Subject: Servomotor for the belt-driven lifting axes

Hello,

Our next handling machines need a fan-cooled synchronous servomotor for the toothed-belt axes. We expect to take 2,000 a year. It must give 49 N m at standstill for as long as we ask, 148 N m for two seconds, and run to 3,000 rpm, where we still need 25 N m. The drive is fed from 400 V three-phase. The load is counterbalanced, so we need no holding brake.

The motor bolts to our belt box: 142 mm square face, 130 mm centring bore, four M10 screws on a 165 mm circle. The pulley wants a 32 k6 shaft end, 58 mm long, with a 10 x 8 key and an M12 centre thread. The belt pulls 2,000 N across the middle of that shaft end. Bearings should last 30,000 hours at a mean 1,500 rpm.

Behind the mounting face there is 420 mm. Beside the shaft we have 100 mm each way, below it 90 mm and above it 120 mm. The axis can carry 26 kg.

One cable with an M23 plug (30 A power pins at 40 °C, 630 V) brings power and the two-wire encoder signal. It must be able to leave to the rear or either side. A separate M12 plug brings 24 V. The hall reaches 40 °C, with dust and hosing, so the motor itself must be IP65, and no finger may reach a moving fan.

We can pay 1,900 euros each. The builder is a motor works with 250,000 euros for tools on this type and one bench for final assembly by hand.

Regards,
Purchasing, handling machines

# The design

**What the axis asks of the motor**

The hardest case is standstill. The motor holds 49 N m with a shaft that doesn't turn, so all the heat is in the copper and a fan on the shaft would move no air. The second case is the 148 N m peak, which sets the joints and the magnets. The third is the belt: 2,000 N at 29 mm in front of the mounting face. The fourth is speed, because 3,000 rpm on 400 V and a 30 A plug pull the winding in opposite directions.

**Filling a 142 mm face**

The housing is 138 mm over its flats and takes a stator 130 mm across. With a 76 mm bore and a 160 mm stack, 49 N m is a shear of 49,000 / (2π × 38² × 160) = 0.034 N/mm² at the bore. That is high for still air and reasonable with forced air.

I choose ten poles and twelve teeth, each tooth with its own coil. A distributed winding would cross its end turns over one another and spend length and copper outside the stack. Here the coil ends stand only 14.4 mm out.

A closed stator would have to be wound through 3 mm slot mouths. Instead the stack is broken into twelve teeth, wound, and welded into a ring again. Each coil side then holds 33 turns of 1.5 mm wire, 58 mm² of copper in 91 mm² of room.

The sheet is 0.5 mm thick. Sheet of 0.35 mm would lose less at 250 Hz, but needs 457 layers where this needs 320. The price decides for 0.5 mm.

**One plug, 30 A, 3,000 rpm**

The four coils of a phase are in series. I estimate 2.9 N m/A warm, so 49 N m takes 17 A. Two parallel paths would halve the back voltage but take 34 A, more than the pins' rating even at 40 °C.

On a hot motor 17 A is already close. If the rating uses the whole rise from 40 to 130 °C, the pins gain 90 × (17/30)² = 29 K. On a shield at 100 °C they reach 129 °C. But a stopped shaft can hold one phase at its crest, 17 × √2 = 24 A, with twice the mean heat. Its pin then gains 58 K and reaches 158 °C, which is too hot. Even at the kindest angle one phase carries 24 × cos 30° = 20.8 A, and its pin reaches 143 °C.

The price of series coils is about 200 V per 1,000 rpm. The drive must weaken the field from about 1,700 rpm. If it trips at 3,000 rpm, 600 V appears at the plug. That is an estimate only 5% under its 630 V, so the cold back voltage must be measured, and turns taken off if it exceeds 210 V per 1,000 rpm. The crest is 600 × √2 = 850 V. The drive's DC link must bear that.

**Moving the heat out**

Twelve coils of 0.126 Ω at 17 A give about 435 W cold and 640 W at 140 °C. The stator is potted in heat-conducting epoxy and shrunk into the housing, so the heat has a solid path to the skin.

The fan has its own motor. Beside the housing, a 38 mm deep fan would reach 69 + 38 = 107 mm from the shaft, over the 100 mm allowed. On top it would fit, but cool one face. So a bought 120 mm fan sits behind the motor and blows forward through a shroud. The gap beside the housing's flats and below it is 10.5 mm. At the fan's free flow of 255 m³/h, 640 W warms the air by about 8 K.

The shroud begins 157 mm behind the mounting face, which leaves the M10 screws within reach. Its roof begins behind the connector's base. Some air therefore escapes upward, and the front 100 mm of the 160 mm stack gets only a free stream.

**Belt pull and shaft growth**

The bearing centres are 213 mm apart, with the belt 57.5 mm ahead of the front one. The front bearing carries 2,000 × 270.5 / 213 = 2,540 N and the rear one 540 N. I use a 40 x 90 x 23 bearing in front and a 25 x 52 x 15 behind. A 35 x 80 x 21 one in front would cost less and save 2 mm of length, but at 1,500 rpm its (33.2 / 2.54)³ million turns are only about 25,000 hours.

The rear bearing is located by shoulders and circlips, and the front one floats against a 250 N wave spring. Locating the front one would send the difference in growth between shaft and housing, about 0.2 mm, into the encoder. The clips have 0.05 mm play each, so an axial pull above 250 N can shift the shaft 0.1 mm, plus the bearing's own end play.

The shaft is C45. Under its keyway a 27 mm circle remains, which sees 16 × 148,000 / (π × 27³) = 38 N/mm² at peak, or about 40 with the centre hole. The belt adds 32 × 2,000 × 43 / (π × 35³) = 20 N/mm² where the seal's 35 mm track meets the bearing seat, and 32 × 2,000 × 21.5 / (π × 27³) = 22 N/mm² at the keyway's inner end. With a notch factor of 2.5 the keyway sees √(55² + 3 × 100²) = 182 N/mm², against about 250 that C45 bears in reversed bending. The 42 mm core seat bends about 0.01 mm under the belt, against a 0.8 mm air gap.

**Rotor**

Forty neodymium arcs are bonded to a keyed, pressed core and banded with glass tape. At 3,000 rpm each 19 g arc pulls outward with about 67 N, on 725 mm² of glue. The magnets are a high-temperature grade, because the peak current meets them hot. Two brass discs give metal to drill for balance without short-circuiting the magnets.

**Housing and shields for a 26 kg limit**

The housing is an aluminium extrusion of about 4,000 mm² by 235 mm, or 2.5 kg. In cast iron it would weigh 6.8 kg and take the motor past 27 kg. Its cross shape leaves the corners free for the M10 heads. An extrusion die is cheap, and the saw sets the length.

The stator has 0.2 mm of interference. The H7 bore can take 0.04 mm of it and 80 K of warming another 0.12 mm. The 0.04 mm left still holds about 560 N m at a friction of 0.1. The welded ring's own tolerance comes off that: 148 N m needs 0.011 mm, so its drawing must allow at most 0.029 mm under size.

The two shields are poured in gravity dies, which suit their thick screw lugs and 2,000 a year. They need draft and 1.2 mm of stock on turned faces. The encoder cover has a 3 mm skin, so it is pressure die-cast. All three joints use the same 130 mm spigot and O-ring.

**Shroud without tools**

A moulded shroud would need a large tool. I spend the tool money on lamination dies, casting dies and the insulator mould, and fold shroud and grille from laser-cut 1.5 mm steel. Two screwed tabs and two clamp screws hold the shroud's front. Four set screws bear on the rear shield and carry its overhanging rear.

**Leads, encoder and connector**

Coil ends are soldered to a connection ring on the insulators' pegs. Three 4 mm² leads pass through a window in the rear shield and loop round the encoder, which gives slack for the connector's 300° swivel. Earth has its own lug and screw. A temperature sensor between two end turns reports through the encoder.

**Bench order and service**

The stator is shrunk into the housing from the rear and potted. The rear shield follows, with its bearing. The rotor enters from the front on a guide, then come the front shield, seal, encoder, connector and cover. The shroud slides on from behind, and the fan comes last on its grille, once its leads are soldered to the M12 plug and sleeved. Six screws release the grille with the fan, though the fan's two leads must be unsoldered and then need new sleeves. A new front bearing means drawing the rotor.

**Check against the brief**

The model doesn't have the larger plug and stator that the first line names: it has the 30 A plug with its present stator.

- 49 N m at standstill: missed, because one pin runs too hot wherever the shaft stops. At the worst angle it allows 49 / √2 = 35 N m: before release the buyer must accept that or allow a larger plug and stator, with more room and mass than the brief gives. The winding's rise, estimated near 100 K, and the pin temperature are still to be tested.
- 148 N m for two seconds: to be tested. I estimate 73 A warm, far over the pins' continuous rating, so their heating in the peak needs a test too. The shaft bears it, and so does the stator's fit if the ring is held to that size.
- 3,000 rpm with 25 N m: to be tested. I estimate 28 N m, with field weakening and a drive that bears 850 V.
- Belt pull: met for strength. The front bearing's rated life is met too: it carries about 41 kN, and (41 / 2.54)³ million turns at 1,500 rpm is about 47,000 hours. The rear one carries 14 kN and sees about 0.8 kN with the spring's push, which gives 60,000 hours. Grease life in the hot rings is still to be tested.
- Room: met for the motor itself. 381 mm behind the face, 89 mm to each side over the clamp screws, 81 mm below, 107.5 mm above. The M12 plug points outward at 45°, so a straight cable socket may pass 100 mm; an angled one is needed. An M23 cable that leaves to a side also passes 100 mm: can the buyer spare the room there?
- Mass: not shown yet. The estimated 23.5 kg is less than a tenth under 26 kg, so the pieces must be summed and the first motor weighed.
- Belt box and pulley: met, with a 142 mm face, 130 mm spigot, 11 mm holes on 165 mm, and a 32 k6 end 58 mm long with 10 x 8 key and M12 thread.
- Plugs: the M23 head turns 150° each way from the rear, so the cable's directions are met. Its pins run too hot at 49 N m, as above, and the back voltage is still to be measured. A separate M12 plug takes the 24 V.
- IP65 and a 40 °C hall: to be tested for the motor itself. The fan sits behind an open grille, where a hose would ruin a plain one, so it is sealed to IP65. The M12 plug's pins are potted, and glue-lined shrink sleeves close the two soldered joints behind it. These joints belong in the same hose test. The air that the fan drives through the grille must be measured.
- Fingers: missed. Grille slots are 5 mm wide and the front guard's gaps 6.4 mm, but the impeller turns only 4.5 mm behind the grille's face and about 9 mm behind the guard's. ISO 13857 asks 10 and 20 mm, so both openings must shrink to 4 mm. The 5 mm slots open about 60% of the fan's annulus, which costs some air; 4 mm slots at the same spacing cost more.
- Price, tool budget and the one bench: not costed or timed. Quotes and a timed assembly for 2,000 a year are needed first. The 0.5 mm sheet, extruded housing, gravity-cast shields, folded shroud and bought fan serve price and tool budget.

design.py (build123d, millimetres) builds the pieces and their assembly, and ends with product, the parts list, where each made piece names the folder of its shop programs. Its other words: bodies: what moves as one, the first standing still; joins: how the copies of a body hold; joints: a tree, each at 0 in the pose drawn; holds_by: the pair that keeps a setting, or hand, or load; flexible: thin and springy; cables: drawn only; order: each copy with the way it comes from, and how far; show: about six seconds of the product at work; stands: false if it is held, hung or bolted down; mounted: what a wall, door or bench holds; in_place: wound, tied or threaded where it sits; yearly: how many are made in a year; spec: the ratings, loads, sizes and flows of such a product; drives: what moves each axis; tolerances: datums, sizes and fits that matter, by piece. Part 1 of 2:

FILE: design.py
"""Fan-cooled synchronous servomotor: flange 142, 10 poles, 12 teeth, 49 N m at standstill, no brake.

The pieces are drawn in the motor's frame: z runs along the shaft from the flange face to the rear, y is up.
"""
import functools
import math

from build123d import *


# Stations along the shaft, from the flange face
FLANGE_T = 12
SHIELD_Z = 247  # joint of housing and rear shield
COVER_Z = 294
MOTOR_L = 298
CONNECTOR_Z = 269
SHROUD_Z, SHROUD_END = 157, 377
STACK_Z, STACK_L = 57, 160
STACK_END = STACK_Z + STACK_L

# Die castings
STOCK, COVER_STOCK = 1.2, 0.6  # on turned faces; the shields are poured, the thin cover is pressure cast
DRAFT, CORE_DRAFT = 1, 2
CAST_R = 1.5

FLANGE, FLANGE_R = 142, 10
PILOT_D, PILOT_H, PILOT_BORE = 130, 3.5, 123
MOUNT_CIRCLE, MOUNT_D = 165, 11
TIE_CIRCLE, TIE_ANGLE = 151, 56
TIE_D, TIE_HOLE, TIE_HEAD_D, TIE_HEAD_DEPTH = 6, 6.6, 11, 6.5
RECESS_Z = 1
EDGE_BREAK = 0.4  # on the cut edges that a hand meets
FRONT_WEB, FRONT_HUB_D, FRONT_LIP_D, FRONT_LIP_Z = 5, 100, 71, 12.6
FRONT_RIBS, RIB_T, FRONT_RIB_Z = 8, 4, 30

# The three spigots and their O-rings
SPIGOT_BORE, SPIGOT_PLAY, SPIGOT_H, SPIGOT_INSIDE = 130, 0.08, 7, 120
SPIGOT_D = SPIGOT_BORE - SPIGOT_PLAY
SPIGOT_ROOM = SPIGOT_H + 0.5
RING_BORE, RING_CORD = 126, 2
RING_D, RING_GROOVE_W, RING_GROOVE_AT = 126.8, 3, 1.8  # the groove squeezes the cord by 20%
LEAD_IN = 0.6
DOWEL_D, DOWEL_L, DOWEL_CIRCLE, DOWEL_ANGLE, DOWEL_IN = 3, 10, 137, 225, 6
DOWEL_FIT, DOWEL_HOLE = 0.03, 3.2  # tight in the housing, loose in the shields, which the spigots centre

# Housing
HOUSING_W, HOUSING_ARM, HOUSING_R, HOUSING_BARREL, HOUSING_BLEND = 138, 95, 3, 144, 2
HOUSING_L = SHIELD_Z - FLANGE_T
HOUSING_LAND = 128.6  # bore in front of the stack
TIE_THREAD, TAB_THREAD = 18, 10  # tapped depths

# Rear shield and encoder cover
REAR_ARM, REAR_R, REAR_BLEND = 104, 4, 6
REAR_L = COVER_Z - SHIELD_Z
REAR_WEB, REAR_HUB_D, REAR_LIP_D, REAR_LIP_T, REAR_HUB_TOP = 4, 62, 45, 3, 9
REAR_TIE_CIRCLE, COVER_ANGLE = 146, 34
CORNER_CORE_D, CORNER_CORE_DEPTH = 10.5, 33
REAR_RIBS, REAR_RIB_H = (0, 45, 90, 135, 180, 225, 315), 5
WINDOW_W, SENSOR_HOLE = 12, 8
BOSS_D, BOSS_TOP, SPRING_SCREW_R = 9, 12, 37
EARTH_R, EARTH_ANGLE, EARTH_BOSS_D, EARTH_HOLE = 52, 335, 12, (10.5, 4.2, 12)
SEAT_Y, SEAT_D, PAD_Y, PAD_W, PAD_TOP = 67.5, 38, 57, 10.5, 37  # connector's seat and the ribs under its screws
COVER_T, COVER_SKIN, COVER_RIBS = MOTOR_L - COVER_Z, 3, 6
COVER_SCREW_HOLE, COVER_SINK = 4.5, 9

# Bearings (bore, outside, width) and what locates them
FRONT_BEARING, FRONT_BEARING_Z = (40, 90, 23), 17  # 6308, floating
BALLS, BALL_D = 8, 15.1
REAR_BEARING, REAR_BEARING_Z = (25, 52, 15), 234  # 6205, located
FRONT_BEARING_END = FRONT_BEARING_Z + FRONT_BEARING[2]
REAR_BEARING_END = REAR_BEARING_Z + REAR_BEARING[2]
FLOAT_PLAY, SEAT_FIT = 0.02, 0.01  # H7 bore, k5 and k6 seats
WAVE_OD, WAVE_ID, WAVE_T, WAVE_H, WAVES = 89.4, 78, 0.8, 3, 4
BORE_CLIP_GROOVE, BORE_CLIP_SLOT, BORE_CLIP_T = 55, 2.15, 2  # DIN 472 52 x 2
SHAFT_CLIP_GROOVE, SHAFT_CLIP_SLOT, SHAFT_CLIP_T = 23.9, 1.3, 1.2  # DIN 471 25 x 1.2
CLIP_PLAY = 0.05  # so that the clips always enter; the wave spring takes it up
BORE_CLIP_Z = REAR_BEARING_END + CLIP_PLAY + BORE_CLIP_T - BORE_CLIP_SLOT  # front flanks of the grooves
SHAFT_CLIP_Z = REAR_BEARING_END + CLIP_PLAY + SHAFT_CLIP_T - SHAFT_CLIP_SLOT
SEAL_D, SEAL_W, SEAL_FLOOR = 80, 10, RECESS_Z + 10.3  # DIN 3760
TRACK_D, TRACK_END = 34.9, 14  # the lip's track, 35 h11: the bearing passes over it without touching

# Shaft; its end is DIN 748, with a DIN 6885 keyway and a DIN 332 D centre hole
END_D, END_L, END_CHAMFER = 32, 58, 1
KEY_W, KEY_H, KEY_L, KEY_DEPTH, KEY_Z = 10, 8, 45, 5, -30
KEYWAY_W = KEY_W - 0.03  # P9
CENTRE_THREAD, CENTRE_DRILL, CENTRE_TAPPED, CENTRE_DEPTH = 12, 10.2, 28, 37
CENTRE_BORE, CENTRE_BORE_DEPTH, CENTRE_CONE = 13, 9.5, 18
COLLAR_D, CORE_D, NECK_D, SHAFT_END = 50, 42, 31, 253
CORE_KEY_W, CORE_KEY_DEPTH = 6, 2.5
TAPER_D, TAPER_L, TAPER = 9.25, 12, 0.1  # encoder's taper 1:10, drawn in by its screw
DRAW_THREAD, DRAW_DRILL, DRAW_TAPPED, DRAW_DEPTH = 5, 4.2, 26, 30

# Rotor
SHEET = 0.5
SHEETS = round(STACK_L / SHEET)
POLES, MAGNET_RINGS, MAGNET_ARC = 10, 4, 31
MAGNET_L = STACK_L / MAGNET_RINGS
ROTOR_D, MAGNET_D, BAND_D, BOND = 67, 73.8, 74.4, 0.04
ROTOR_RIB_W, ROTOR_RIB_H, ROTOR_HOLE_D, ROTOR_HOLE_R = 2.4, 0.8, 4, 27
CORE_FIT, CORE_TAB_H, CORE_TAB_PLAY = 0.04, 2, 0.04
DISC_D, DISC_T, DISC_FIT = 73, 5, 0.09  # the brass loses 0.03 of its fit when hot
DISC_BORE = CORE_D + CORE_FIT - DISC_FIT
CORE_END = STACK_END + DISC_T + 2

# Stator
TEETH, STATOR_BORE = 12, 76
STATOR_FIT = 0.2  # shrunk into an H7 bore at 130 C; it stays tight when the motor is hot
TOOTH_PITCH = 360 / TEETH
TOOTH_ANGLES = [TOOTH_PITCH * (k + 0.5) for k in range(TEETH)]
TOOTH_W, SHOE_X, YOKE_X, SLOT_MOUTH, SLOT_R = 12, 39.5, 56.5, 3, 0.5
PEG_R, PEG_HOLE, WELD_GROOVE = 60, 3, 2
TONGUE_W, TONGUE_L = 4.6, 2  # joint of two tooth segments, across and along the yoke
LINER_T, LINER_R, LINER_LEGS = 0.5, 0.5, (4.4, 8.9)  # the legs reach to the middle of the slot
LINER_OVER = 3  # the liners stand out of the stack and lap the insulators
LINER_L = STACK_L + 2 * LINER_OVER
COIL_PLAY, COIL_GAP, WIRE, TURNS = 0.05, 1.2, 1.5, 33
START_R, FINISH_R = 44, 53  # where a coil's two ends rise to the connection ring
INNER_WALL, OUTER_WALL = (1.2, 17, 11.5), (2.4, 26, 15.5)  # insulator: thickness, width, height
INNER_WALL_X, OUTER_WALL_X = SHOE_X - COIL_PLAY - INNER_WALL[0] / 2, YOKE_X + COIL_PLAY + OUTER_WALL[0] / 2  # behind the liners' legs
SADDLE_H = TOOTH_W / 2 - COIL_PLAY  # and half its width: the liners lie against its sides
POST_D, PEG_D, PEG_H, MOULD_DRAFT = 4.4, 2.8, 3, 0.6
BOARD_Z, BOARD_T, BOARD_D, BOARD_BORE = STACK_END + OUTER_WALL[2], 2, 127, 79
LEAD_R, LEAD_ANGLES, LEAD_D, LEAD_HOLE, COIL_HOLE = 47, (240, 270, 300), 3.6, 3, WIRE + 0.4
SENSOR_ANGLE, SENSOR_D, SENSOR_L, SENSOR_LEAD = 150, 2.5, 6, 2
POT_Z, POT_END = 41.5, 237

# Encoder
ENCODER_D, ENCODER_L, ENCODER_SHAFT_D, ENCODER_SPRING_T = 50, 27, 14, 0.4
ENCODER_FOOT = SHIELD_Z + BOSS_TOP - SHAFT_END
ENCODER_SCREW_Z, ENCODER_SCREW_L = 27, 50
SOCKET_Z, SOCKET_ANGLES, PLUG = 24, (215, 160), (8, 9, 4)

# M23 connector
BASE_W, BASE_T, BASE_PITCH, BASE_BORE, BASE_NECK_D, BASE_H = 26, 5, 19.8, 17, 22, 12
BASE_RING_D, BASE_RING_CORD = 19, 1.5
HEAD_W, HEAD_NOSE, HEAD_NOSE_W, BARREL_D, BARREL_H, BARREL_END = 24, 13, 10, 25, 27.5, 28
MOUTH_D, MOUTH_END, MOUTH_BORE, INSERT_Y = 23, 38, 20, 19
CORE_CIRCLE = 4.6  # the five leads lie on this radius in the connector
GROMMET = (13.4, BASE_BORE + 0.6, 8)  # lines the shield's hole and lets the leads twist

# Shroud and grille
SKIN, BEND_R = 1.5, 1.5
SHROUD_HALF, SHROUD_BEVEL, ROOF_Y, SHOULDER_Y = 81, 21, 75, 52
LIP_Y = ROOF_Y - SKIN
LIP_X, LIP_EDGE = SHROUD_HALF - (LIP_Y - SHOULDER_Y), 38
ROOF_Z, ROOF_HALF, LIP_END = 285, 58, SHROUD_END - 4
BEVEL_Z, BEVEL_CLIP = 191, (11, 14)  # where the upper bevels begin; their corner's cut, along and across
TAB_L, TAB_X, TAB_SCREW_X, TAB_SCREW_Z = 31, 56, 62, (165, 180)
STRIP_T, STRIP_W, STRIP_R, STRIP_Z = 2.5, 13, 1.5, SHROUD_Z + TAB_L / 2  # clamp strip between tab and housing
TAB_Y = HOUSING_ARM / 2 + STRIP_T
CLAMP_Z, CLAMP_Y, CLAMP_L, CLINCH_HOLE = 166, -39, 16, 5.4
EAR_W, EAR_L, EAR_NOTCH, RELIEF = 30, 18, 2, 2
EAR_SCREW_Z, ROOF_SCREW_X, ROOF_SCREW_Z = 367, 52, (305, 356)
M4_HOLE = 4.5
STEADY_X, STEADY_Z, STEADY_L = 45, 291.5, (5, 12)  # set screws in the lips and the floor carry the shroud's rear on the rear shield
FAN_PLUG_Z, FAN_PLUG_D, FAN_PLUG_H, FAN_PLUG_AF, FAN_PLUG_HOLE = 318, 12, 15, 15, 12.2  # M12 x 1, A-coded
GRILLE_PLAY, GRILLE_RADII, GRILLE_SLOT, GRILLE_SPOKE = 0.5, (25, 32.5, 40, 47.5, 55), 5, 4

# Fan, 120 x 38
FAN_S, FAN_T, FAN_P, FAN_HOLE, FAN_FL = 120, 38, 105, 4.3, 5
FAN_BORE, FAN_HUB, FAN_BLADES, FAN_ARMS, FAN_ARM, FAN_WIRE, FAN_STUB = 115.6, 54, 5, 4, 4.5, 1.6, 3
FAN_POST_D, GUARD_WIRE, GUARD_RINGS = 9, 1.6, range(26, 59, 8)
FAN_Z = SHROUD_END - SKIN - FAN_T

MOTOR = Location(Plane((0, 0, SHROUD_HALF), (-1, 0, 0), (0, 1, 0)))  # shaft toward -y, the shroud on the floor
UP = (Align.CENTER, Align.CENTER, Align.MIN)
DOWN = (Align.CENTER, Align.CENTER, Align.MAX)


def polar(radius, angle):
    return radius * math.cos(math.radians(angle)), radius * math.sin(math.radians(angle))


def lean(height, angle=CORE_DRAFT):
    return height * math.tan(math.radians(angle))


def four(circle, angle):
    return [polar(circle / 2, angle + 90 * k) for k in range(4)]


MOUNTS = four(MOUNT_CIRCLE, 45)
FRONT_TIES = four(TIE_CIRCLE, TIE_ANGLE)
REAR_TIES = four(REAR_TIE_CIRCLE, TIE_ANGLE)
COVER_SCREWS = four(REAR_TIE_CIRCLE, COVER_ANGLE)
DOWEL_AT = polar(DOWEL_CIRCLE / 2, DOWEL_ANGLE)
EARTH_AT = polar(EARTH_R, EARTH_ANGLE)
SPRING_SCREWS = [(side * SPRING_SCREW_R, 0) for side in (-1, 1)]
SPRING_RIVETS = [(0, side * 14) for side in (-1, 1)]
BASE_SCREWS = [(a * BASE_PITCH / 2, b * BASE_PITCH / 2) for a in (-1, 1) for b in (-1, 1)]
FAN_SCREWS = [(a * FAN_P / 2, b * FAN_P / 2) for a in (-1, 1) for b in (-1, 1)]
TAB_SCREWS = [(side * TAB_SCREW_X, z) for side in (-1, 1) for z in TAB_SCREW_Z]
ROOF_SCREWS = [(side * ROOF_SCREW_X, z) for side in (-1, 1) for z in ROOF_SCREW_Z]
STEADIES = [(side * STEADY_X, STEADY_Z) for side in (-1, 1)]
STEADY_TIP = HOUSING_W / 2 - lean(STEADY_Z - 1.5 - SHIELD_Z + STOCK, DRAFT)
BEVEL_W = math.hypot(SHROUD_HALF - LIP_X, LIP_Y - SHOULDER_Y)
BEVEL_SETBACK = (BEND_R + SKIN) * math.tan(math.radians(45 / 2))


def outline(points, plane=Plane.XZ):
    """A polygon; a third number rounds that corner. On Plane.XZ it is half a section, as (radius, z)."""
    with BuildSketch(plane) as figure:
        Polygon(*[p[:2] for p in points], align=None)
        for p in points:
            if len(p) > 2:
                fillet(figure.vertices().sort_by_distance((p[0], p[1], 0))[0], p[2])
    return figure.sketch


def discs(spots, d, z=0):
    with BuildSketch(Plane.XY.offset(z)) as figure:
        with Locations(*spots):
            Circle(d / 2)
    return figure.sketch


def sleeve(bore, outside, height):
    with BuildPart() as ring:
        Cylinder(outside / 2, height, align=UP)
        Cylinder(bore / 2, height, align=UP, mode=Mode.SUBTRACT)
    return ring.part


def tapped(d, length, core, depth):
    """A blind tapped hole, from the origin toward -z."""
    with BuildPart() as hole:
        revolve(outline([(0, 0), (d / 2, 0), (d / 2, -length), (core / 2, -length), (core / 2, -depth), (0, -depth - 0.3 * core)]), Axis.Z)
    return hole.part


def plain_hole(d, depth):
    """A blind dowel hole, from the origin toward -z."""
    with BuildPart() as hole:
        revolve(outline([(0, 0), (d / 2, 0), (d / 2, -depth), (0, -depth - 0.3 * d)]), Axis.Z)
    return hole.part


def spigot_cut(face, way):
    """What the lathe takes off a joint face and its spigot, which points along way."""
    r, far = SPIGOT_D / 2, FLANGE
    steps = [(far, 0), (r, 0), (r, RING_GROOVE_AT), (RING_D / 2, RING_GROOVE_AT), (RING_D / 2, RING_GROOVE_AT + RING_GROOVE_W), (r, RING_GROOVE_AT + RING_GROOVE_W),
             (r, SPIGOT_H - LEAD_IN), (r - LEAD_IN, SPIGOT_H), (SPIGOT_INSIDE / 2 - 1, SPIGOT_H), (SPIGOT_INSIDE / 2 - 1, SPIGOT_H + 2), (far, SPIGOT_H + 2)]
    return outline([(x, face + way * z) for x, z in steps])


def cast_spigot(face, way, root):
    """A spigot as cast, standing on a web at root."""
    top, r, inside = face + way * (SPIGOT_H + STOCK), SPIGOT_BORE / 2 + STOCK, SPIGOT_INSIDE / 2
    return outline([(r + lean(abs(top - root)), root), (r, top), (inside, top), (inside - lean(abs(top - root), 3), root)])


def rear_outline(z, inset=0):
    with BuildSketch(Plane.XY.offset(z)) as cross:
        RectangleRounded(HOUSING_W - 2 * inset, REAR_ARM - 2 * inset, REAR_R - inset)
        RectangleRounded(REAR_ARM - 2 * inset, HOUSING_W - 2 * inset, REAR_R - inset)
        fillet(cross.vertices().sort_by_distance((0, 0, 0))[:4], REAR_BLEND + inset)
    return cross.sketch


def ribs(angles, inner, outer, root, height, width=RIB_T):
    """Drafted radial ribs; a negative height points to the front."""
    with BuildPart() as star:
        with BuildSketch(Plane.XY.offset(root)):
            with Locations(*[Location(polar((inner + outer) / 2, a), a) for a in angles]):
                Rectangle(outer - inner, width)
        extrude(amount=abs(height), dir=(0, 0, math.copysign(1, height)), taper=CORE_DRAFT)
    return star.part


def post(spot, d, start, end, draft=CORE_DRAFT):
    """A drafted boss or core pin: d across at start, thinner at end."""
    with BuildPart() as cone:
        with Locations(Plane((*spot, start), z_dir=(0, 0, end - start))):
            Cone(d / 2, d / 2 - lean(abs(end - start), draft), abs(end - start), align=UP)
    return cone.part


# Housing and shields

@functools.cache
def front_shield_casting():
    floor, hub_end = RECESS_Z + FRONT_WEB, FRONT_BEARING_END + STOCK
    seal, seat, hub, lip = SEAL_D / 2 - STOCK, FRONT_BEARING[1] / 2 - STOCK, FRONT_HUB_D / 2, FRONT_LIP_D / 2
    seal_floor, spring_floor = SEAL_FLOOR - STOCK, FRONT_BEARING_Z - WAVE_H + STOCK
    spigot_top = FLANGE_T + SPIGOT_H + STOCK
    with BuildPart() as casting:
        with BuildSketch(Plane.XY.offset(-STOCK)):
            RectangleRounded(FLANGE, FLANGE, FLANGE_R)
        extrude(amount=FLANGE_T + 2 * STOCK, taper=DRAFT)
        add(post((0, 0), PILOT_D + 3 * STOCK, -STOCK, -PILOT_H - STOCK, 4))
        add(post((0, 0), SPIGOT_BORE + 3 * STOCK, FLANGE_T + STOCK, spigot_top))
        add(post((0, 0), FRONT_HUB_D + 2 * lean(hub_end - floor), floor, hub_end))
        revolve(outline([(0, -PILOT_H - 2), (PILOT_BORE / 2 + lean(2, 8), -PILOT_H - 2), (PILOT_BORE / 2 - lean(PILOT_H + RECESS_Z, 8), RECESS_Z, CAST_R), (0, RECESS_Z)]), Axis.Z, mode=Mode.SUBTRACT)
        revolve(outline([(hub - lean(1), hub_end + 1), (hub + lean(hub_end - floor), floor, CAST_R), (SPIGOT_INSIDE / 2 - lean(spigot_top - floor, 3), floor, CAST_R), (SPIGOT_INSIDE / 2 + lean(hub_end + 1 - spigot_top, 3), hub_end + 1)]), Axis.Z, mode=Mode.SUBTRACT)
        with BuildPart():  # ribs from the hub down to the spigot
            add(ribs([360 / FRONT_RIBS * (k + 0.5) for k in range(FRONT_RIBS)], hub - 2, SPIGOT_INSIDE / 2 + 2, floor - 1, FRONT_RIB_Z - floor + 2))
            revolve(outline([(0, 0), (PILOT_D / 2, 0), (PILOT_D / 2, FLANGE_T + 3), (SPIGOT_INSIDE / 2, FLANGE_T + 3), (hub, FRONT_RIB_Z), (0, FRONT_RIB_Z)]), Axis.Z, mode=Mode.INTERSECT)
        revolve(outline([(0, 0), (seal, 0), (seal - lean(seal_floor, 3), seal_floor), (lip + 0.15, seal_floor), (lip, FRONT_LIP_Z), (lip + 0.15, spring_floor),
                         (seat - lean(hub_end - spring_floor), spring_floor), (seat, hub_end), (0, hub_end)]), Axis.Z, mode=Mode.SUBTRACT)
    return casting.part


def make_front_shield():
    pilot, seal, seat = PILOT_D / 2, SEAL_D / 2, (FRONT_BEARING[1] + FLOAT_PLAY) / 2
    with BuildPart() as shield:
        add(front_shield_casting())
        revolve(outline([(FLANGE, 0), (pilot, 0), (pilot, LEAD_IN - PILOT_H), (pilot - LEAD_IN, -PILOT_H), (0, -PILOT_H), (0, -PILOT_H - 2), (FLANGE, -PILOT_H - 2)]), Axis.Z, mode=Mode.SUBTRACT)
        revolve(outline([(0, 0), (seal + LEAD_IN, 0), (seal + LEAD_IN, RECESS_Z), (seal, RECESS_Z + LEAD_IN), (seal, SEAL_FLOOR), (0, SEAL_FLOOR)]), Axis.Z, mode=Mode.SUBTRACT)
        revolve(spigot_cut(FLANGE_T, 1), Axis.Z, mode=Mode.SUBTRACT)
        revolve(outline([(0, FRONT_BEARING_Z - WAVE_H), (seat, FRONT_BEARING_Z - WAVE_H), (seat, FRONT_BEARING_END - LEAD_IN), (seat + LEAD_IN, FRONT_BEARING_END),
                         (pilot, FRONT_BEARING_END), (pilot, FRONT_BEARING_END + 2), (0, FRONT_BEARING_END + 2)]), Axis.Z, mode=Mode.SUBTRACT)
        extrude(discs(MOUNTS, MOUNT_D), FLANGE_T, mode=Mode.SUBTRACT)
        extrude(discs(FRONT_TIES, TIE_HOLE), FLANGE_T, mode=Mode.SUBTRACT)
        extrude(discs(FRONT_TIES, TIE_HEAD_D), TIE_HEAD_DEPTH, mode=Mode.SUBTRACT)
        rim, face, back = (shield.faces().filter_by(Plane.XY).filter_by_position(Axis.Z, z - 0.01, z + 0.01).sort_by(SortBy.AREA)[-1] for z in (-PILOT_H, 0, FLANGE_T))
        mouths = (face.edges() + back.edges()).filter_by(GeomType.CIRCLE).filter_by(lambda e: round(2 * e.radius, 2) in (MOUNT_D, TIE_HEAD_D))
        chamfer(face.outer_wire().edges() + back.outer_wire().edges() + mouths + rim.inner_wires()[0].edges(), EDGE_BREAK)
        with Locations((*DOWEL_AT, FLANGE_T)):
            add(plain_hole(DOWEL_HOLE, DOWEL_L - DOWEL_IN + 1), mode=Mode.SUBTRACT)
    return shield.part


def housing_outline():
    with BuildSketch() as cross:
        Circle(HOUSING_BARREL / 2)
        Rectangle(HOUSING_W - 10, HOUSING_W - 10, mode=Mode.INTERSECT)
        RectangleRounded(HOUSING_W, HOUSING_ARM, HOUSING_R)
        RectangleRounded(HOUSING_ARM, HOUSING_W, HOUSING_R)
        fillet(cross.vertices().sort_by_distance((0, 0, 0))[:8], HOUSING_BLEND)
    return cross.sketch


def make_housing():
    bore, land, shoulder = SPIGOT_BORE / 2, HOUSING_LAND / 2, STACK_Z - FLANGE_T
    with BuildPart() as housing:
        extrude(housing_outline(), HOUSING_L)
        revolve(outline([(0, 0), (bore + LEAD_IN, 0), (bore, LEAD_IN), (bore, SPIGOT_ROOM), (land, SPIGOT_ROOM), (land, shoulder), (bore, shoulder),
                         (bore, HOUSING_L - LEAD_IN), (bore + LEAD_IN, HOUSING_L), (0, HOUSING_L)]), Axis.Z, mode=Mode.SUBTRACT)
        with Locations(*[Location((*spot, 0), (180, 0, 0)) for spot in FRONT_TIES], *[(*spot, HOUSING_L) for spot in REAR_TIES]):
            add(tapped(TIE_D, TIE_THREAD, 5, TIE_THREAD + 3), mode=Mode.SUBTRACT)
        with Locations(Location((*DOWEL_AT, 0), (180, 0, 0)), (*DOWEL_AT, HOUSING_L)):
            add(plain_hole(DOWEL_D - DOWEL_FIT, DOWEL_IN + 1), mode=Mode.SUBTRACT)
        with Locations(*[Location((x, HOUSING_ARM / 2, z - FLANGE_T), (-90, 0, 0)) for x, z in TAB_SCREWS]):
            add(tapped(4, TAB_THREAD, 3.3, TAB_THREAD + 2.5), mode=Mode.SUBTRACT)
    return housing.part


@functools.cache
def rear_shield_casting():
    top, hub, lip = REAR_L + STOCK, REAR_HUB_D / 2, REAR_LIP_D / 2
    shoulder = REAR_BEARING_Z - SHIELD_Z
    nose, seat, mouth = shoulder - REAR_LIP_T, REAR_BEARING[1] / 2 - STOCK, SPIGOT_BORE / 2 - STOCK
    with BuildPart() as casting:
        extrude(rear_outline(-STOCK), REAR_L + 2 * STOCK, taper=DRAFT)
        revolve(outline([(hub - lean(top - REAR_HUB_TOP), top), (hub + lean(REAR_HUB_TOP - REAR_WEB), REAR_WEB, CAST_R), (mouth - lean(top - REAR_WEB, 1.5), REAR_WEB, CAST_R), (mouth, top)]), Axis.Z, mode=Mode.SUBTRACT)
        extrude(discs([(0, 0)], REAR_HUB_D + 2, REAR_HUB_TOP), REAR_L, mode=Mode.SUBTRACT)
        revolve(cast_spigot(0, -1, -STOCK), Axis.Z)
        add(post((0, 0), REAR_HUB_D + 1, -STOCK, nose))
        add(ribs(REAR_RIBS, hub - 2, SPIGOT_INSIDE / 2 + 2, -STOCK, -REAR_RIB_H))
        for spot in SPRING_SCREWS:
            add(post(spot, BOSS_D, REAR_WEB - 1, BOSS_TOP, 3))
        add(post(EARTH_AT, EARTH_BOSS_D, REAR_WEB - 1, BOSS_TOP + 3, 3))
        for side in (-1, 1):  # half-round ribs for the connector's screws
            add(post((side * BASE_PITCH / 2, PAD_Y + PAD_W / 2), PAD_W, REAR_WEB - 1, PAD_TOP, 1.5))
        revolve(outline([(0, nose), (lip, nose), (lip + 0.3, shoulder + STOCK), (seat - lean(REAR_HUB_TOP - shoulder), shoulder + STOCK), (seat, REAR_HUB_TOP), (0, REAR_HUB_TOP)]), Axis.Z, mode=Mode.SUBTRACT)
        narrow = WINDOW_W / 2 - lean(REAR_WEB + STOCK, 5)  # window for the phase leads
        revolve(outline([(LEAD_R - WINDOW_W / 2, REAR_WEB), (LEAD_R + WINDOW_W / 2, REAR_WEB), (LEAD_R + narrow, -STOCK), (LEAD_R - narrow, -STOCK)], Plane.XZ.rotated((0, 0, LEAD_ANGLES[0]))),
                Axis.Z, LEAD_ANGLES[-1] - LEAD_ANGLES[0], mode=Mode.SUBTRACT)
        for a in LEAD_ANGLES[::2]:
            add(post(polar(LEAD_R, a), WINDOW_W + 0.4, REAR_WEB, -STOCK, 5), mode=Mode.SUBTRACT)
        add(post(polar(LEAD_R, SENSOR_ANGLE), SENSOR_HOLE, REAR_WEB, -STOCK, 5), mode=Mode.SUBTRACT)
        for spot in REAR_TIES + COVER_SCREWS:
            add(post(spot, CORNER_CORE_D, -STOCK, CORNER_CORE_DEPTH, 1.7), mode=Mode.SUBTRACT)
    return casting.part


def make_rear_shield():
    seat, mouth, shoulder = REAR_BEARING[1] / 2, SPIGOT_BORE / 2, REAR_BEARING_Z - SHIELD_Z
    clip = BORE_CLIP_Z - SHIELD_Z
    seat_face = Plane((0, SEAT_Y, CONNECTOR_Z - SHIELD_Z), (1, 0, 0), (0, 1, 0))
    with BuildPart() as shield:
        add(rear_shield_casting())
        revolve(spigot_cut(0, -1), Axis.Z, mode=Mode.SUBTRACT)
        revolve(outline([(0, REAR_L - SPIGOT_ROOM), (mouth, REAR_L - SPIGOT_ROOM), (mouth, REAR_L - LEAD_IN), (mouth + LEAD_IN, REAR_L), (FLANGE, REAR_L), (FLANGE, REAR_L + 2), (0, REAR_L + 2)]), Axis.Z, mode=Mode.SUBTRACT)
        revolve(outline([(0, shoulder), (seat, shoulder), (seat, clip), (BORE_CLIP_GROOVE / 2, clip), (BORE_CLIP_GROOVE / 2, clip + BORE_CLIP_SLOT), (seat, clip + BORE_CLIP_SLOT),
                         (seat, REAR_HUB_TOP - LEAD_IN), (seat + LEAD_IN, REAR_HUB_TOP), (0, REAR_HUB_TOP)]), Axis.Z, mode=Mode.SUBTRACT)
        extrude(discs(REAR_TIES, TIE_HOLE), REAR_L, mode=Mode.SUBTRACT)
        extrude(discs(REAR_TIES, TIE_HEAD_D, REAR_L - TIE_HEAD_DEPTH), TIE_HEAD_DEPTH, mode=Mode.SUBTRACT)
        extrude(discs(COVER_SCREWS, 4), REAR_L, mode=Mode.SUBTRACT)
        with Locations(*[(*spot, BOSS_TOP) for spot in SPRING_SCREWS]):
            add(tapped(3, 7, 2.5, 8.5), mode=Mode.SUBTRACT)
        with Locations((*EARTH_AT, BOSS_TOP + 3)):
            add(tapped(5, *EARTH_HOLE), mode=Mode.SUBTRACT)
        with Locations(Location((*DOWEL_AT, 0), (180, 0, 0))):
            add(plain_hole(DOWEL_HOLE, DOWEL_L - DOWEL_IN + 1), mode=Mode.SUBTRACT)
        with Locations(seat_face):
            Cylinder(SEAT_D / 2, 2, align=UP, mode=Mode.SUBTRACT)
            Cylinder(BASE_BORE / 2, SEAT_Y - PAD_Y + 3, align=DOWN, mode=Mode.SUBTRACT)
            with Locations(*BASE_SCREWS):
                add(tapped(3, 6.5, 2.5, 8), mode=Mode.SUBTRACT)
    return shield.part


@functools.cache
def cover_casting():
    floor = COVER_T - COVER_SKIN
    with BuildPart() as casting:
        extrude(rear_outline(-COVER_STOCK, lean(REAR_L, DRAFT)), COVER_T + COVER_STOCK, taper=2 * DRAFT)
        add(post((0, 0), SPIGOT_BORE + 3 * COVER_STOCK, -COVER_STOCK, -SPIGOT_H - COVER_STOCK))
        revolve(outline([(0, -SPIGOT_H - COVER_STOCK), (SPIGOT_INSIDE / 2, -SPIGOT_H - COVER_STOCK), (SPIGOT_INSIDE / 2 - lean(SPIGOT_H + floor, 4), floor, CAST_R), (0, floor)]), Axis.Z, mode=Mode.SUBTRACT)
        add(ribs([360 / COVER_RIBS * k for k in range(COVER_RIBS)], 10, SPIGOT_INSIDE / 2 + 2, floor + 0.5, -3.5, 2.5))
    return casting.part


def make_encoder_cover():
    with BuildPart() as cover:
        add(cover_casting())
        revolve(spigot_cut(0, -1), Axis.Z, mode=Mode.SUBTRACT)
        with Locations(*[(*spot, COVER_T) for spot in COVER_SCREWS]):
            CounterSinkHole(COVER_SCREW_HOLE / 2, COVER_SINK / 2, COVER_T, 90)
    return cover.part


# Rotor

def shaft_steps():
    """Diameter, front end and rear end of each step of the shaft."""
    return [(END_D + SEAT_FIT, -END_L, 0), (TRACK_D, 0, TRACK_END), (FRONT_BEARING[0] + SEAT_FIT, TRACK_END, FRONT_BEARING_END), (COLLAR_D, FRONT_BEARING_END, STACK_Z - DISC_T),
            (CORE_D + CORE_FIT, STACK_Z - DISC_T, CORE_END), (NECK_D, CORE_END, REAR_BEARING_Z), (REAR_BEARING[0] + SEAT_FIT, REAR_BEARING_Z, SHAFT_END)]


def make_shaft():
    steps, clip = shaft_steps(), SHAFT_CLIP_Z
    cone = (CENTRE_CONE - CENTRE_BORE) / 2 / math.tan(math.radians(30))
    with BuildPart() as shaft:
        revolve(outline([(0, -END_L), *[(d / 2, z) for d, *ends in steps for z in ends], (0, SHAFT_END)]), Axis.Z)
        end, track, seat, collar, core, neck, rear = steps
        rims = shaft.edges().filter_by(GeomType.CIRCLE)
        rim = lambda d, z: rims.filter_by(lambda e: abs(e.radius - d / 2) < 0.001 and abs(e.arc_center.Z - z) < 0.001)
        chamfer(rim(*end[:2]) + rim(*core[::2]), END_CHAMFER)
        chamfer([e for d, z in (track[:2], seat[:2], collar[:2], neck[::2], rear[::2]) for e in rim(d, z)], LEAD_IN)
        revolve(outline([(SHAFT_CLIP_GROOVE / 2, clip), (NECK_D, clip), (NECK_D, clip + SHAFT_CLIP_SLOT), (SHAFT_CLIP_GROOVE / 2, clip + SHAFT_CLIP_SLOT)]), Axis.Z, mode=Mode.SUBTRACT)
        revolve(outline([(0, -END_L), (CENTRE_CONE / 2, -END_L), (CENTRE_BORE / 2, cone - END_L), (CENTRE_BORE / 2, CENTRE_BORE_DEPTH - END_L), (0, CENTRE_BORE_DEPTH - END_L)]), Axis.Z, mode=Mode.SUBTRACT)
        with Locations(Location((0, 0, -END_L), (180, 0, 0))):
            add(tapped(CENTRE_THREAD, CENTRE_TAPPED, CENTRE_DRILL, CENTRE_DEPTH), mode=Mode.SUBTRACT)
        with Locations((0, 0, SHAFT_END)):
            Cone((TAPER_D - TAPER * TAPER_L) / 2, TAPER_D / 2, TAPER_L, align=DOWN, mode=Mode.SUBTRACT)
            add(tapped(DRAW_THREAD, DRAW_TAPPED, DRAW_DRILL, DRAW_DEPTH), mode=Mode.SUBTRACT)
        with BuildSketch(Plane((0, END_D / 2 - KEY_DEPTH, KEY_Z), (0, 0, 1), (0, 1, 0))):
            SlotCenterToCenter(KEY_L - KEY_W, KEYWAY_W)
        extrude(amount=KEY_H, mode=Mode.SUBTRACT)
        with BuildSketch(Plane((0, CORE_D / 2 - CORE_KEY_DEPTH, (STACK_Z + CORE_END) / 2), (0, 0, 1), (0, 1, 0))):
            SlotCenterToCenter(CORE_END - STACK_Z, CORE_KEY_W)
        extrude(amount=KEY_H, mode=Mode.SUBTRACT)
    return shaft.part


def make_rotor_lamination():
    with BuildPart() as lamination:
        with BuildSketch():
            Circle(ROTOR_D / 2)
            with PolarLocations(ROTOR_D / 2, POLES, 180 / POLES):  # ribs that space the magnets
                RectangleRounded(2 * ROTOR_RIB_H, ROTOR_RIB_W, 0.3)
            with PolarLocations(ROTOR_HOLE_R, POLES):
                Circle(ROTOR_HOLE_D / 2, mode=Mode.SUBTRACT)
            Circle(CORE_D / 2, mode=Mode.SUBTRACT)
            with Locations((0, CORE_D / 2)):  # tab in the shaft's long keyway
                RectangleRounded(CORE_KEY_W - CORE_TAB_PLAY, 2 * CORE_TAB_H, 0.5)
        extrude(amount=SHEET)
    return lamination.part


def make_magnet():
    with BuildPart() as magnet:
        face = Plane.XZ.rotated((0, 0, -MAGNET_ARC / 2))
        revolve(outline([(ROTOR_D / 2 + BOND, BOND), (MAGNET_D / 2, BOND), (MAGNET_D / 2, MAGNET_L - BOND), (ROTOR_D / 2 + BOND, MAGNET_L - BOND)], face), Axis.Z, MAGNET_ARC)
    return magnet.part


def make_rotor_band():
    with BuildPart() as band:
        Cylinder(BAND_D / 2, STACK_L, align=UP)
        Cylinder(MAGNET_D / 2, STACK_L, align=UP, mode=Mode.SUBTRACT)
    return band.part


def make_balancing_disc():
    with BuildPart() as disc:
        Cylinder(DISC_D / 2, DISC_T, align=UP)
        Cylinder(DISC_BORE / 2, DISC_T, align=UP, mode=Mode.SUBTRACT)
        chamfer(disc.edges().filter_by(GeomType.CIRCLE).group_by(Axis.Z)[0], LEAD_IN)
    return disc.part


# Stator

def slot_corners():
    """The slot that lies on the x axis, from inside the bore round to inside the bore."""
    c, s = polar(1, TOOTH_PITCH / 2)
    beside = lambda x, y: (x * c + y * s, x * s - y * c)  # from the neighbouring tooth's own frame
    mouth = (SHOE_X - SLOT_MOUTH / 2 * s) / c
    half = [(STATOR_BORE / 2 - 2, SLOT_MOUTH / 2), (mouth, SLOT_MOUTH / 2), (*beside(SHOE_X, TOOTH_W / 2), SLOT_R), (*beside(YOKE_X, TOOTH_W / 2), SLOT_R)]
    return [*half, (YOKE_X / c, 0), *[(p[0], -p[1], *p[2:]) for p in reversed(half)]]


def make_stator_lamination():
    # Twelve tooth segments: behind each slot a tongue is lanced and pushed back, and two thin webs hold them together until the stack is broken apart for winding.
    # The wound teeth are joined again and welded at the grooves. The cuts stay shut, so a layer is drawn as one ring
    with BuildPart() as lamination:
        with BuildSketch():
            Circle((SPIGOT_BORE + STATOR_FIT) / 2)
            Circle(STATOR_BORE / 2, mode=Mode.SUBTRACT)
            with PolarLocations(0, TEETH):
                add(outline(slot_corners(), Plane.XY), mode=Mode.SUBTRACT)
            with PolarLocations(SPIGOT_BORE / 2, TEETH):
                Circle(WELD_GROOVE / 2, mode=Mode.SUBTRACT)
            with PolarLocations(PEG_R, TEETH, TOOTH_ANGLES[0]):
                Circle(PEG_HOLE / 2, mode=Mode.SUBTRACT)
        extrude(amount=SHEET)
    return lamination.part


def liner_outline():
    flank, (shoe_leg, yoke_leg), outer = TOOTH_W / 2, LINER_LEGS, LINER_R + LINER_T
    return outline([(SHOE_X, flank + shoe_leg), (SHOE_X, flank, outer), (YOKE_X, flank, outer), (YOKE_X, flank + yoke_leg), (YOKE_X - LINER_T, flank + yoke_leg),
                    (YOKE_X - LINER_T, flank + LINER_T, LINER_R), (SHOE_X + LINER_T, flank + LINER_T, LINER_R), (SHOE_X + LINER_T, flank + shoe_leg)], Plane.XY)


def make_slot_liner():
    with BuildPart() as liner:
        extrude(liner_outline(), LINER_L / 2, both=True)
    return liner.part


def saddle_hollow():
    with BuildPart() as hollow:
        with BuildSketch():
            with Locations(((SHOE_X + YOKE_X) / 2, 0)):
                RectangleRounded(YOKE_X - SHOE_X - 0.5, TOOTH_W - 3.5, 2.5)
        extrude(amount=TOOTH_W / 3, taper=25)
    return hollow.part


def make_tooth_insulator():
    top, corner = SADDLE_H - lean(SADDLE_H, MOULD_DRAFT), SADDLE_H - LINER_OVER
    with BuildPart() as insulator:
        saddle = outline([(-SADDLE_H, 0), (SADDLE_H, 0), (top, SADDLE_H, corner), (-top, SADDLE_H, corner)], Plane.YZ.offset(INNER_WALL_X))  # the wire turns over it
        extrude(saddle, OUTER_WALL_X - INNER_WALL_X, dir=(1, 0, 0))
        for (thick, width, height), x in ((INNER_WALL, INNER_WALL_X), (OUTER_WALL, OUTER_WALL_X)):
            with BuildSketch():
                with Locations((x, 0)):
                    RectangleRounded(thick, width, 0.5)
            extrude(amount=height, taper=MOULD_DRAFT)
        add(post((PEG_R, 0), POST_D, 0, OUTER_WALL[2], MOULD_DRAFT))
        add(post((PEG_R, 0), PEG_D, OUTER_WALL[2], OUTER_WALL[2] + PEG_H - 1, MOULD_DRAFT))  # carries the connection ring
        add(post((PEG_R, 0), PEG_D, 0, -PEG_H, MOULD_DRAFT))  # stands in the stack
        add(saddle_hollow(), mode=Mode.SUBTRACT)
    return insulator.part


def coil_section(inside, radius=WIRE / 2):
    """One side of a coil in its tooth's frame, from inside out to the middle of the slot."""
    ends = SHOE_X + LINER_T + COIL_PLAY, YOKE_X - LINER_T - COIL_PLAY
    edge = lambda x: lean(x, TOOTH_PITCH / 2) - COIL_GAP / 2
    corners = [(ends[0], inside), (ends[1], inside), (ends[1], edge(ends[1])), (ends[0], edge(ends[0]))]
    return outline([(*p, radius) if radius else p for p in corners], Plane.XY)


def end_turn(side):
    """A coil's end, from the liners' end upward: two quarter turns with a flat between them."""
    with BuildPart() as turn:
        revolve(side, Axis((0, LINER_OVER, 0), (1, 0, 0)), 90)
        extrude(turn.faces().sort_by(Axis.Y)[0], LINER_OVER)
        mirror(about=Plane.XZ)
    return turn.part


def make_coil():
    # The turns are drawn as the room that they fill
    side = coil_section(TOOTH_W / 2 + LINER_T + COIL_PLAY)
    with BuildPart() as half:
        extrude(Pos(0, 0, -LINER_OVER) * side, LINER_L)
        add(Pos(0, 0, STACK_L + LINER_OVER) * end_turn(coil_section(SADDLE_H + COIL_PLAY)))  # past the liners the wire lies on the saddle
    with BuildPart() as coil:
        add([half.part, half.part.rotate(Axis((0, 0, STACK_L / 2), (1, 0, 0)), 180)])
        extrude(discs([(START_R, 0), (FINISH_R, 0)], WIRE, STACK_L + TOOTH_W / 2 + 2), BOARD_Z + BOARD_T - STACK_END - TOOTH_W / 2 - 1.5)
    return coil.part


def make_connection_ring():
    with BuildPart() as ring:
        with BuildSketch():
            Circle(BOARD_D / 2)
            Circle(BOARD_BORE / 2, mode=Mode.SUBTRACT)
            for radius, d in ((START_R, COIL_HOLE), (FINISH_R, COIL_HOLE), (PEG_R, PEG_HOLE)):
                with PolarLocations(radius, TEETH, TOOTH_ANGLES[0]):
                    Circle(d / 2, mode=Mode.SUBTRACT)
            with Locations(*[polar(LEAD_R, a) for a in (*LEAD_ANGLES, SENSOR_ANGLE)]):
                Circle(LEAD_HOLE / 2, mode=Mode.SUBTRACT)
        extrude(amount=BOARD_T)
    return ring.part


def make_temperature_sensor():
    with BuildPart() as sensor:
        Cylinder(SENSOR_D / 2, SENSOR_L, align=DOWN)
        fillet(sensor.edges().group_by(Axis.Z)[0], 1)
    return sensor.part


SENSOR_Z = BOARD_Z - 1


def make_potting():
    # The resin also fills the windings and every gap round them
    with BuildPart() as tooth_end:  # the room of one end turn with its insulator
        add(Pos(0, 0, LINER_OVER) * end_turn(coil_section(LINER_OVER, 0)))
        with Locations(((INNER_WALL_X + OUTER_WALL_X) / 2, 0, 0)):
            Box(OUTER_WALL_X - INNER_WALL_X, TOOTH_W, SADDLE_H, align=UP)
        for (thick, width, height), x in ((INNER_WALL, INNER_WALL_X), (OUTER_WALL, OUTER_WALL_X)):
            with Locations((x, 0, 0)):
                Box(thick + 2 * COIL_PLAY, width, height, align=UP)
        with Locations((PEG_R, 0, 0)):
            Cylinder(POST_D / 2, OUTER_WALL[2], align=UP)
            Cylinder(PEG_HOLE / 2, OUTER_WALL[2] + PEG_H - 1, align=UP)
    with BuildPart() as potting:
        extrude(discs([(0, 0)], HOUSING_LAND - BOND, POT_Z - STACK_Z), STACK_Z - POT_Z)
        extrude(discs([(0, 0)], SPIGOT_BORE - BOND, STACK_L), POT_END - STACK_END)
        with Locations(*[Location((0, 0, z), (0, 0, a)) * Rot(flip, 0, 0) for z, flip in ((0, 180), (STACK_L, 0)) for a in TOOTH_ANGLES]):
            add(tooth_end.part, mode=Mode.SUBTRACT)
        with BuildSketch(Plane.XY.offset(-LINER_OVER)):  # the room of the liners' ends
            RegularPolygon(YOKE_X, TEETH, major_radius=False)
            RegularPolygon(SHOE_X, TEETH, major_radius=False, mode=Mode.SUBTRACT)
        extrude(amount=LINER_L, mode=Mode.SUBTRACT)
        with BuildSketch(Plane.XY.offset(-LINER_OVER)):  # webs between the coils, through the slots
            with PolarLocations(YOKE_X + 1, TEETH):
                Rectangle(YOKE_X - SHOE_X - 1.5, COIL_GAP - 2 * COIL_PLAY, align=(Align.MAX, Align.CENTER))
        extrude(amount=LINER_L)
        Cylinder(STATOR_BORE / 2, 3 * STACK_L, mode=Mode.SUBTRACT)
        with Locations((0, 0, BOARD_Z - STACK_Z)):
            add(sleeve(BOARD_BORE, BOARD_D, BOARD_T), mode=Mode.SUBTRACT)
        extrude(discs([polar(r, a) for r in (START_R, FINISH_R) for a in TOOTH_ANGLES], WIRE + 0.1, STACK_L + TOOTH_W / 2), BOARD_Z + BOARD_T + 0.6 - STACK_END - TOOTH_W / 2, mode=Mode.SUBTRACT)
        extrude(discs([polar(LEAD_R, a) for a in LEAD_ANGLES], LEAD_D + 0.2, BOARD_Z - STACK_Z), POT_END - BOARD_Z, mode=Mode.SUBTRACT)
        extrude(discs([polar(LEAD_R, SENSOR_ANGLE)], SENSOR_D + BOND, SENSOR_Z - SENSOR_L - STACK_Z), POT_END, mode=Mode.SUBTRACT)
    return potting.part

# Shroud and grille

def make_shroud():
    outer, shift, corner = BEND_R + SKIN, SKIN * math.tan(math.radians(45 / 2)), SHROUD_HALF - SHROUD_BEVEL
    outside = [(corner, -SHROUD_HALF, outer), (SHROUD_HALF, -corner, outer), (SHROUD_HALF, SHOULDER_Y, outer), (LIP_X, LIP_Y, outer), (LIP_EDGE, LIP_Y)]
    inside = [(LIP_EDGE, LIP_Y - SKIN), (LIP_X - shift, LIP_Y - SKIN, BEND_R), (SHROUD_HALF - SKIN, SHOULDER_Y - shift, BEND_R),
              (SHROUD_HALF - SKIN, shift - corner, BEND_R), (corner - shift, SKIN - SHROUD_HALF, BEND_R)]
    tab = [(SHROUD_HALF, TAB_Y - outer), (SHROUD_HALF, TAB_Y + SKIN, outer), (TAB_X, TAB_Y + SKIN), (TAB_X, TAB_Y), (SHROUD_HALF - SKIN, TAB_Y, BEND_R), (SHROUD_HALF - SKIN, TAB_Y - outer)]
    front, bevel, top = Plane.XY.offset(SHROUD_Z), Plane((SHROUD_HALF, SHOULDER_Y, 0), (-1, 1, 0), (1, 1, 0)), BEVEL_W - BEVEL_SETBACK
    with BuildPart() as shroud:
        extrude(outline([(0, -SHROUD_HALF), *outside, *inside, (0, SKIN - SHROUD_HALF)], front), SHROUD_END - SHROUD_Z, dir=(0, 0, 1))
        for start, end in ((SHROUD_Z, ROOF_Z), (LIP_END, SHROUD_END)):  # the lip stays only under the roof
            extrude(outline([(top, start), (top, end), (2 * top, end), (2 * top, start)], bevel), SHROUD_BEVEL, both=True, mode=Mode.SUBTRACT)
        extrude(outline([(top - BEVEL_CLIP[1], BEVEL_Z), (top, BEVEL_Z + BEVEL_CLIP[0]), (top, BEVEL_Z)], bevel), outer, both=True, mode=Mode.SUBTRACT)
        with Locations((0, TAB_Y - BEND_R, SHROUD_Z)):
            Box(SHROUD_HALF, SHROUD_HALF, BEVEL_Z - SHROUD_Z, align=Align.MIN, mode=Mode.SUBTRACT)
        with Locations((0, TAB_Y - BEND_R - RELIEF, SHROUD_Z + TAB_L)):
            Box(SHROUD_HALF, RELIEF, BEVEL_Z - SHROUD_Z - TAB_L, align=Align.MIN, mode=Mode.SUBTRACT)
        extrude(outline(tab, front), TAB_L, dir=(0, 0, 1))
        with Locations((SHROUD_HALF, 0, SHROUD_END)):
            Box(2 * SKIN, EAR_W + RELIEF, 2 * EAR_NOTCH, mode=Mode.SUBTRACT)
        for y, z, d in ((CLAMP_Y, CLAMP_Z, CLINCH_HOLE), (0, EAR_SCREW_Z, M4_HOLE)):
            with Locations(Location((SHROUD_HALF, y, z), (0, 90, 0))):
                Cylinder(d / 2, 2 * outer, mode=Mode.SUBTRACT)
        for spots, y, d in ((TAB_SCREWS, TAB_Y, M4_HOLE), (ROOF_SCREWS + STEADIES, LIP_Y, CLINCH_HOLE), (STEADIES, -SHROUD_HALF, CLINCH_HOLE)):
            with Locations(*[Location((x, y, z), (90, 0, 0)) for x, z in spots if x > 0]):
                Cylinder(d / 2, 2 * outer, mode=Mode.SUBTRACT)
        mirror(about=Plane.YZ)
        with Locations(FAN_PLUG_SEAT):
            Cylinder(FAN_PLUG_HOLE / 2, 2 * outer, mode=Mode.SUBTRACT)
    return shroud.part


def make_clamp_strip():
    with BuildPart() as strip:
        with BuildSketch():
            RectangleRounded(TAB_L, STRIP_W, STRIP_R)
            with Locations(*[(z - STRIP_Z, 0) for z in TAB_SCREW_Z]):
                Circle(M4_HOLE / 2, mode=Mode.SUBTRACT)
        extrude(amount=STRIP_T)
    return strip.part


FAN_PLUG_SEAT = Location(Plane(((SHROUD_HALF + LIP_X) / 2, (SHOULDER_Y + LIP_Y) / 2, FAN_PLUG_Z), (0, 0, 1), (1, 1, 0)))


def grille_corners():
    """The right half of the grille's face, from the bottom up, between its bends."""
    outer, side, corner = BEND_R + SKIN, SHROUD_HALF - SKIN - GRILLE_PLAY, SHROUD_HALF - SHROUD_BEVEL - 1
    root, ear = SHROUD_HALF - SKIN - outer, EAR_W / 2
    return [(corner, -side), (side, -corner), (side, -ear - RELIEF), (root - RELIEF, -ear - RELIEF), (root - RELIEF, -ear), (root, -ear),
            (root, ear), (root - RELIEF, ear), (root - RELIEF, ear + RELIEF), (side, ear + RELIEF), (side, ROOF_Y - outer - side + ROOF_HALF), (ROOF_HALF, ROOF_Y - outer)]


def grille_slots():
    """Radius, first and last angle of each air slot."""
    gap = lambda radius: math.degrees(math.asin((GRILLE_SPOKE + GRILLE_SLOT) / 2 / radius))
    return [(radius, a + gap(radius), a + 90 - gap(radius)) for radius in GRILLE_RADII for a in range(0, 360, 90)]


def make_grille():
    outer, wall = BEND_R + SKIN, SHROUD_HALF - SKIN
    with BuildPart() as grille:
        with BuildSketch():
            add(outline(grille_corners() + [(-x, y) for x, y in reversed(grille_corners())], Plane.XY))
            for radius, first, last in grille_slots():
                SlotArc(Edge.make_circle(radius, start_angle=first, end_angle=last), GRILLE_SLOT, mode=Mode.SUBTRACT)
            with Locations(*FAN_SCREWS):
                Circle(M4_HOLE / 2, mode=Mode.SUBTRACT)
        extrude(amount=SKIN, dir=(0, 0, -1))
        extrude(outline([(ROOF_Y - outer - 1, 0), (ROOF_Y, 0, outer), (ROOF_Y, ROOF_Z - SHROUD_END), (LIP_Y, ROOF_Z - SHROUD_END), (LIP_Y, -SKIN, BEND_R), (ROOF_Y - outer - 1, -SKIN)], Plane.YZ), ROOF_HALF, both=True)
        for side in (-1, 1):
            ear = [(wall - outer - 1, 0), (wall, 0, outer), (wall, -EAR_L), (wall - SKIN, -EAR_L), (wall - SKIN, -SKIN, BEND_R), (wall - outer - 1, -SKIN)]
            extrude(outline([(side * p[0], *p[1:]) for p in ear]), EAR_W / 2, both=True)
        with Locations(*[Location((side * wall, 0, EAR_SCREW_Z - SHROUD_END), (0, 90, 0)) for side in (-1, 1)]):
            Cylinder(CLINCH_HOLE / 2, 2 * outer, mode=Mode.SUBTRACT)
        with Locations(*[Location((x, ROOF_Y, z - SHROUD_END), (90, 0, 0)) for x, z in ROOF_SCREWS]):
            Cylinder(M4_HOLE / 2, 2 * outer, mode=Mode.SUBTRACT)
    return grille.part


# Bought: bearings, seals and clips

def make_inner_ring(bore, outside, width, balls=0):
    with BuildPart() as ring:
        add(sleeve(bore, bore + 0.32 * (outside - bore), width))
        chamfer(ring.edges().filter_by(GeomType.CIRCLE).group_by(SortBy.RADIUS)[0], 1)
        if balls:
            with Locations((0, 0, width / 2)):
                Torus((bore + outside) / 4, BALL_D / 2 + 0.02, mode=Mode.SUBTRACT)
    return ring.part


def make_outer_ring(bore, outside, width, balls=0):
    """With the balls and the two seals, which lie a little under its faces."""
    with BuildPart() as ring:
        add(sleeve(bore + 0.32 * (outside - bore) + 0.1, outside, width))
        chamfer(ring.edges().filter_by(GeomType.CIRCLE).group_by(SortBy.RADIUS)[-1], 1)
        with Locations((0, 0, 0), (0, 0, width)):
            Cylinder((outside - 0.26 * (outside - bore)) / 2, 1, mode=Mode.SUBTRACT)
        if balls:
            with Locations((0, 0, width / 2)), PolarLocations((bore + outside) / 4, balls):
                Sphere(BALL_D / 2)
    return ring.part


def make_shaft_seal():
    shaft, rim = TRACK_D / 2, SEAL_D / 2  # as it sits on the shaft and in its bore
    with BuildPart() as seal:
        revolve(outline([(rim, SEAL_W), (rim, 0.5), (rim - 0.5, 0), (rim - 3, 0), (rim - 3.5, 4, 1), (shaft + 7, 4, 1), (shaft + 6, 1.5, 0.8), (shaft + 3.5, 1.5, 0.5), (shaft + 3, 3), (shaft + 2.2, 0.5), (shaft + 1, 0.5),
                         (shaft, 2), (shaft, 2.5), (shaft + 2, 7), (shaft + 2, SEAL_W)]), Axis.Z)
    return seal.part


def make_wave_spring():
    def wave(radius):
        rise = (WAVE_H - WAVE_T) / 2
        return Edge.make_spline([(*polar(radius, a), rise + rise * math.cos(math.radians(WAVES * a))) for a in range(0, 360, 9)], periodic=True)
    with BuildPart() as spring:
        extrude(Face.make_surface_from_curves(wave(WAVE_ID / 2), wave(WAVE_OD / 2)), WAVE_T, dir=(0, 0, 1))
    return spring.part


def make_bore_circlip():
    outer, back, lug, gap, eye = BORE_CLIP_GROOVE / 2, 4.7, 6.7, 7.6, 2.5
    with BuildPart() as clip:
        with BuildSketch():
            Circle(outer)
            with Locations((0, -0.2 * back)):
                Circle(outer - 0.8 * back, mode=Mode.SUBTRACT)
            with Locations((0, -outer)):
                RectangleRounded(gap + 4 * eye, 2 * lug + 1, 1)
            Circle(outer, mode=Mode.INTERSECT)
            Rectangle(gap, 2 * outer, align=(Align.CENTER, Align.MAX), mode=Mode.SUBTRACT)
            with Locations(*[(side * (gap / 2 + eye), lug - eye - outer + 0.5) for side in (-1, 1)]):
                Circle(eye / 2, mode=Mode.SUBTRACT)
        extrude(amount=BORE_CLIP_T)
    return clip.part


def make_shaft_circlip():
    inner, back, lug, gap, eye = SHAFT_CLIP_GROOVE / 2, 3, 4.4, 4.2, 2
    with BuildPart() as clip:
        with BuildSketch():
            with Locations((0, 0.2 * back)):
                Circle(inner + 0.8 * back)
            Rectangle(gap + 4 * eye, inner + lug, align=(Align.CENTER, Align.MAX))
            Circle(inner + lug, mode=Mode.INTERSECT)
            Circle(inner, mode=Mode.SUBTRACT)
            Rectangle(gap, 2 * inner, align=(Align.CENTER, Align.MAX), mode=Mode.SUBTRACT)
            with Locations(*[(side * (gap / 2 + eye), eye + 0.6 - inner - lug) for side in (-1, 1)]):
                Circle(eye / 2, mode=Mode.SUBTRACT)
        extrude(amount=SHAFT_CLIP_T)
    return clip.part


def make_o_ring(bore, cord):
    with BuildPart() as ring:
        Torus((bore + cord) / 2, cord / 2)
    return ring.part


def make_key():
    with BuildPart() as key:
        with BuildSketch():
            SlotOverall(KEY_L, KEY_W)
        extrude(amount=KEY_H)
        chamfer(key.edges().group_by(Axis.Z)[0] + key.edges().group_by(Axis.Z)[-1], 0.5)
    return key.part


# Bought: encoder, about the shaft's rear end

def encoder_socket(angle):
    return Location((0, 0, SOCKET_Z), (0, 0, angle)) * Pos(ENCODER_D / 2, 0, 0)


def make_encoder_body():
    foot = ENCODER_FOOT + ENCODER_SPRING_T
    with BuildPart() as body:
        with Locations((0, 0, foot)):
            Cylinder(ENCODER_D / 2 - 8, 1.5, align=UP)
        with Locations((0, 0, foot + 1.5)):
            Cylinder(ENCODER_D / 2, ENCODER_L - 1.5, align=UP)
        fillet(body.edges().group_by(Axis.Z)[-1], 2)
        extrude(discs(SPRING_RIVETS, 3, ENCODER_FOOT), ENCODER_SPRING_T)
        extrude(discs(SPRING_RIVETS, 4.5, ENCODER_FOOT - 0.8), 0.8)
        Cylinder(ENCODER_SHAFT_D / 2 + 0.05, 3 * ENCODER_L, mode=Mode.SUBTRACT)
        with Locations(*[encoder_socket(a) for a in SOCKET_ANGLES]):
            Box(PLUG[0], PLUG[1] + 0.1, PLUG[2] + 0.1, mode=Mode.SUBTRACT)
            with Locations((0, 0, PLUG[2] / 2)):
                Box(PLUG[0], 2.1, 1.7, mode=Mode.SUBTRACT)  # keyway
    return body.part


def make_encoder_shaft():
    reach = TAPER_L - 2
    with BuildPart() as shaft:
        revolve(outline([(2.65, -reach), ((TAPER_D - TAPER * reach) / 2, -reach), ((TAPER_D + TAPER * 2) / 2, 2), (ENCODER_SHAFT_D / 2, 2), (ENCODER_SHAFT_D / 2, ENCODER_SCREW_Z + 5),
                         (4.6, ENCODER_SCREW_Z + 5), (4.6, ENCODER_SCREW_Z), (2.65, ENCODER_SCREW_Z)]), Axis.Z)
    return shaft.part


def make_encoder_spring():
    with BuildPart() as spring:
        with BuildSketch(Plane.XY.offset(ENCODER_FOOT)):
            Circle(ENCODER_D / 2 + 2)
            SlotCenterToCenter(2 * SPRING_SCREW_R, BOSS_D)
            Circle(ENCODER_SHAFT_D / 2 + 3, mode=Mode.SUBTRACT)
            with PolarLocations(0, 2):
                SlotArc(Edge.make_circle(ENCODER_D / 2 - 4, start_angle=-65, end_angle=65), 4, mode=Mode.SUBTRACT)
            with Locations(*SPRING_SCREWS):
                Circle(1.6, mode=Mode.SUBTRACT)
            with Locations(*SPRING_RIVETS):
                Circle(1.5, mode=Mode.SUBTRACT)
        extrude(amount=ENCODER_SPRING_T)
    return spring.part


def make_encoder_plug():
    with BuildPart() as plug:
        Box(*PLUG)
        with Locations((0, 0, PLUG[2] / 2)):
            Box(PLUG[0], 2, 1.6)  # key
    return plug.part
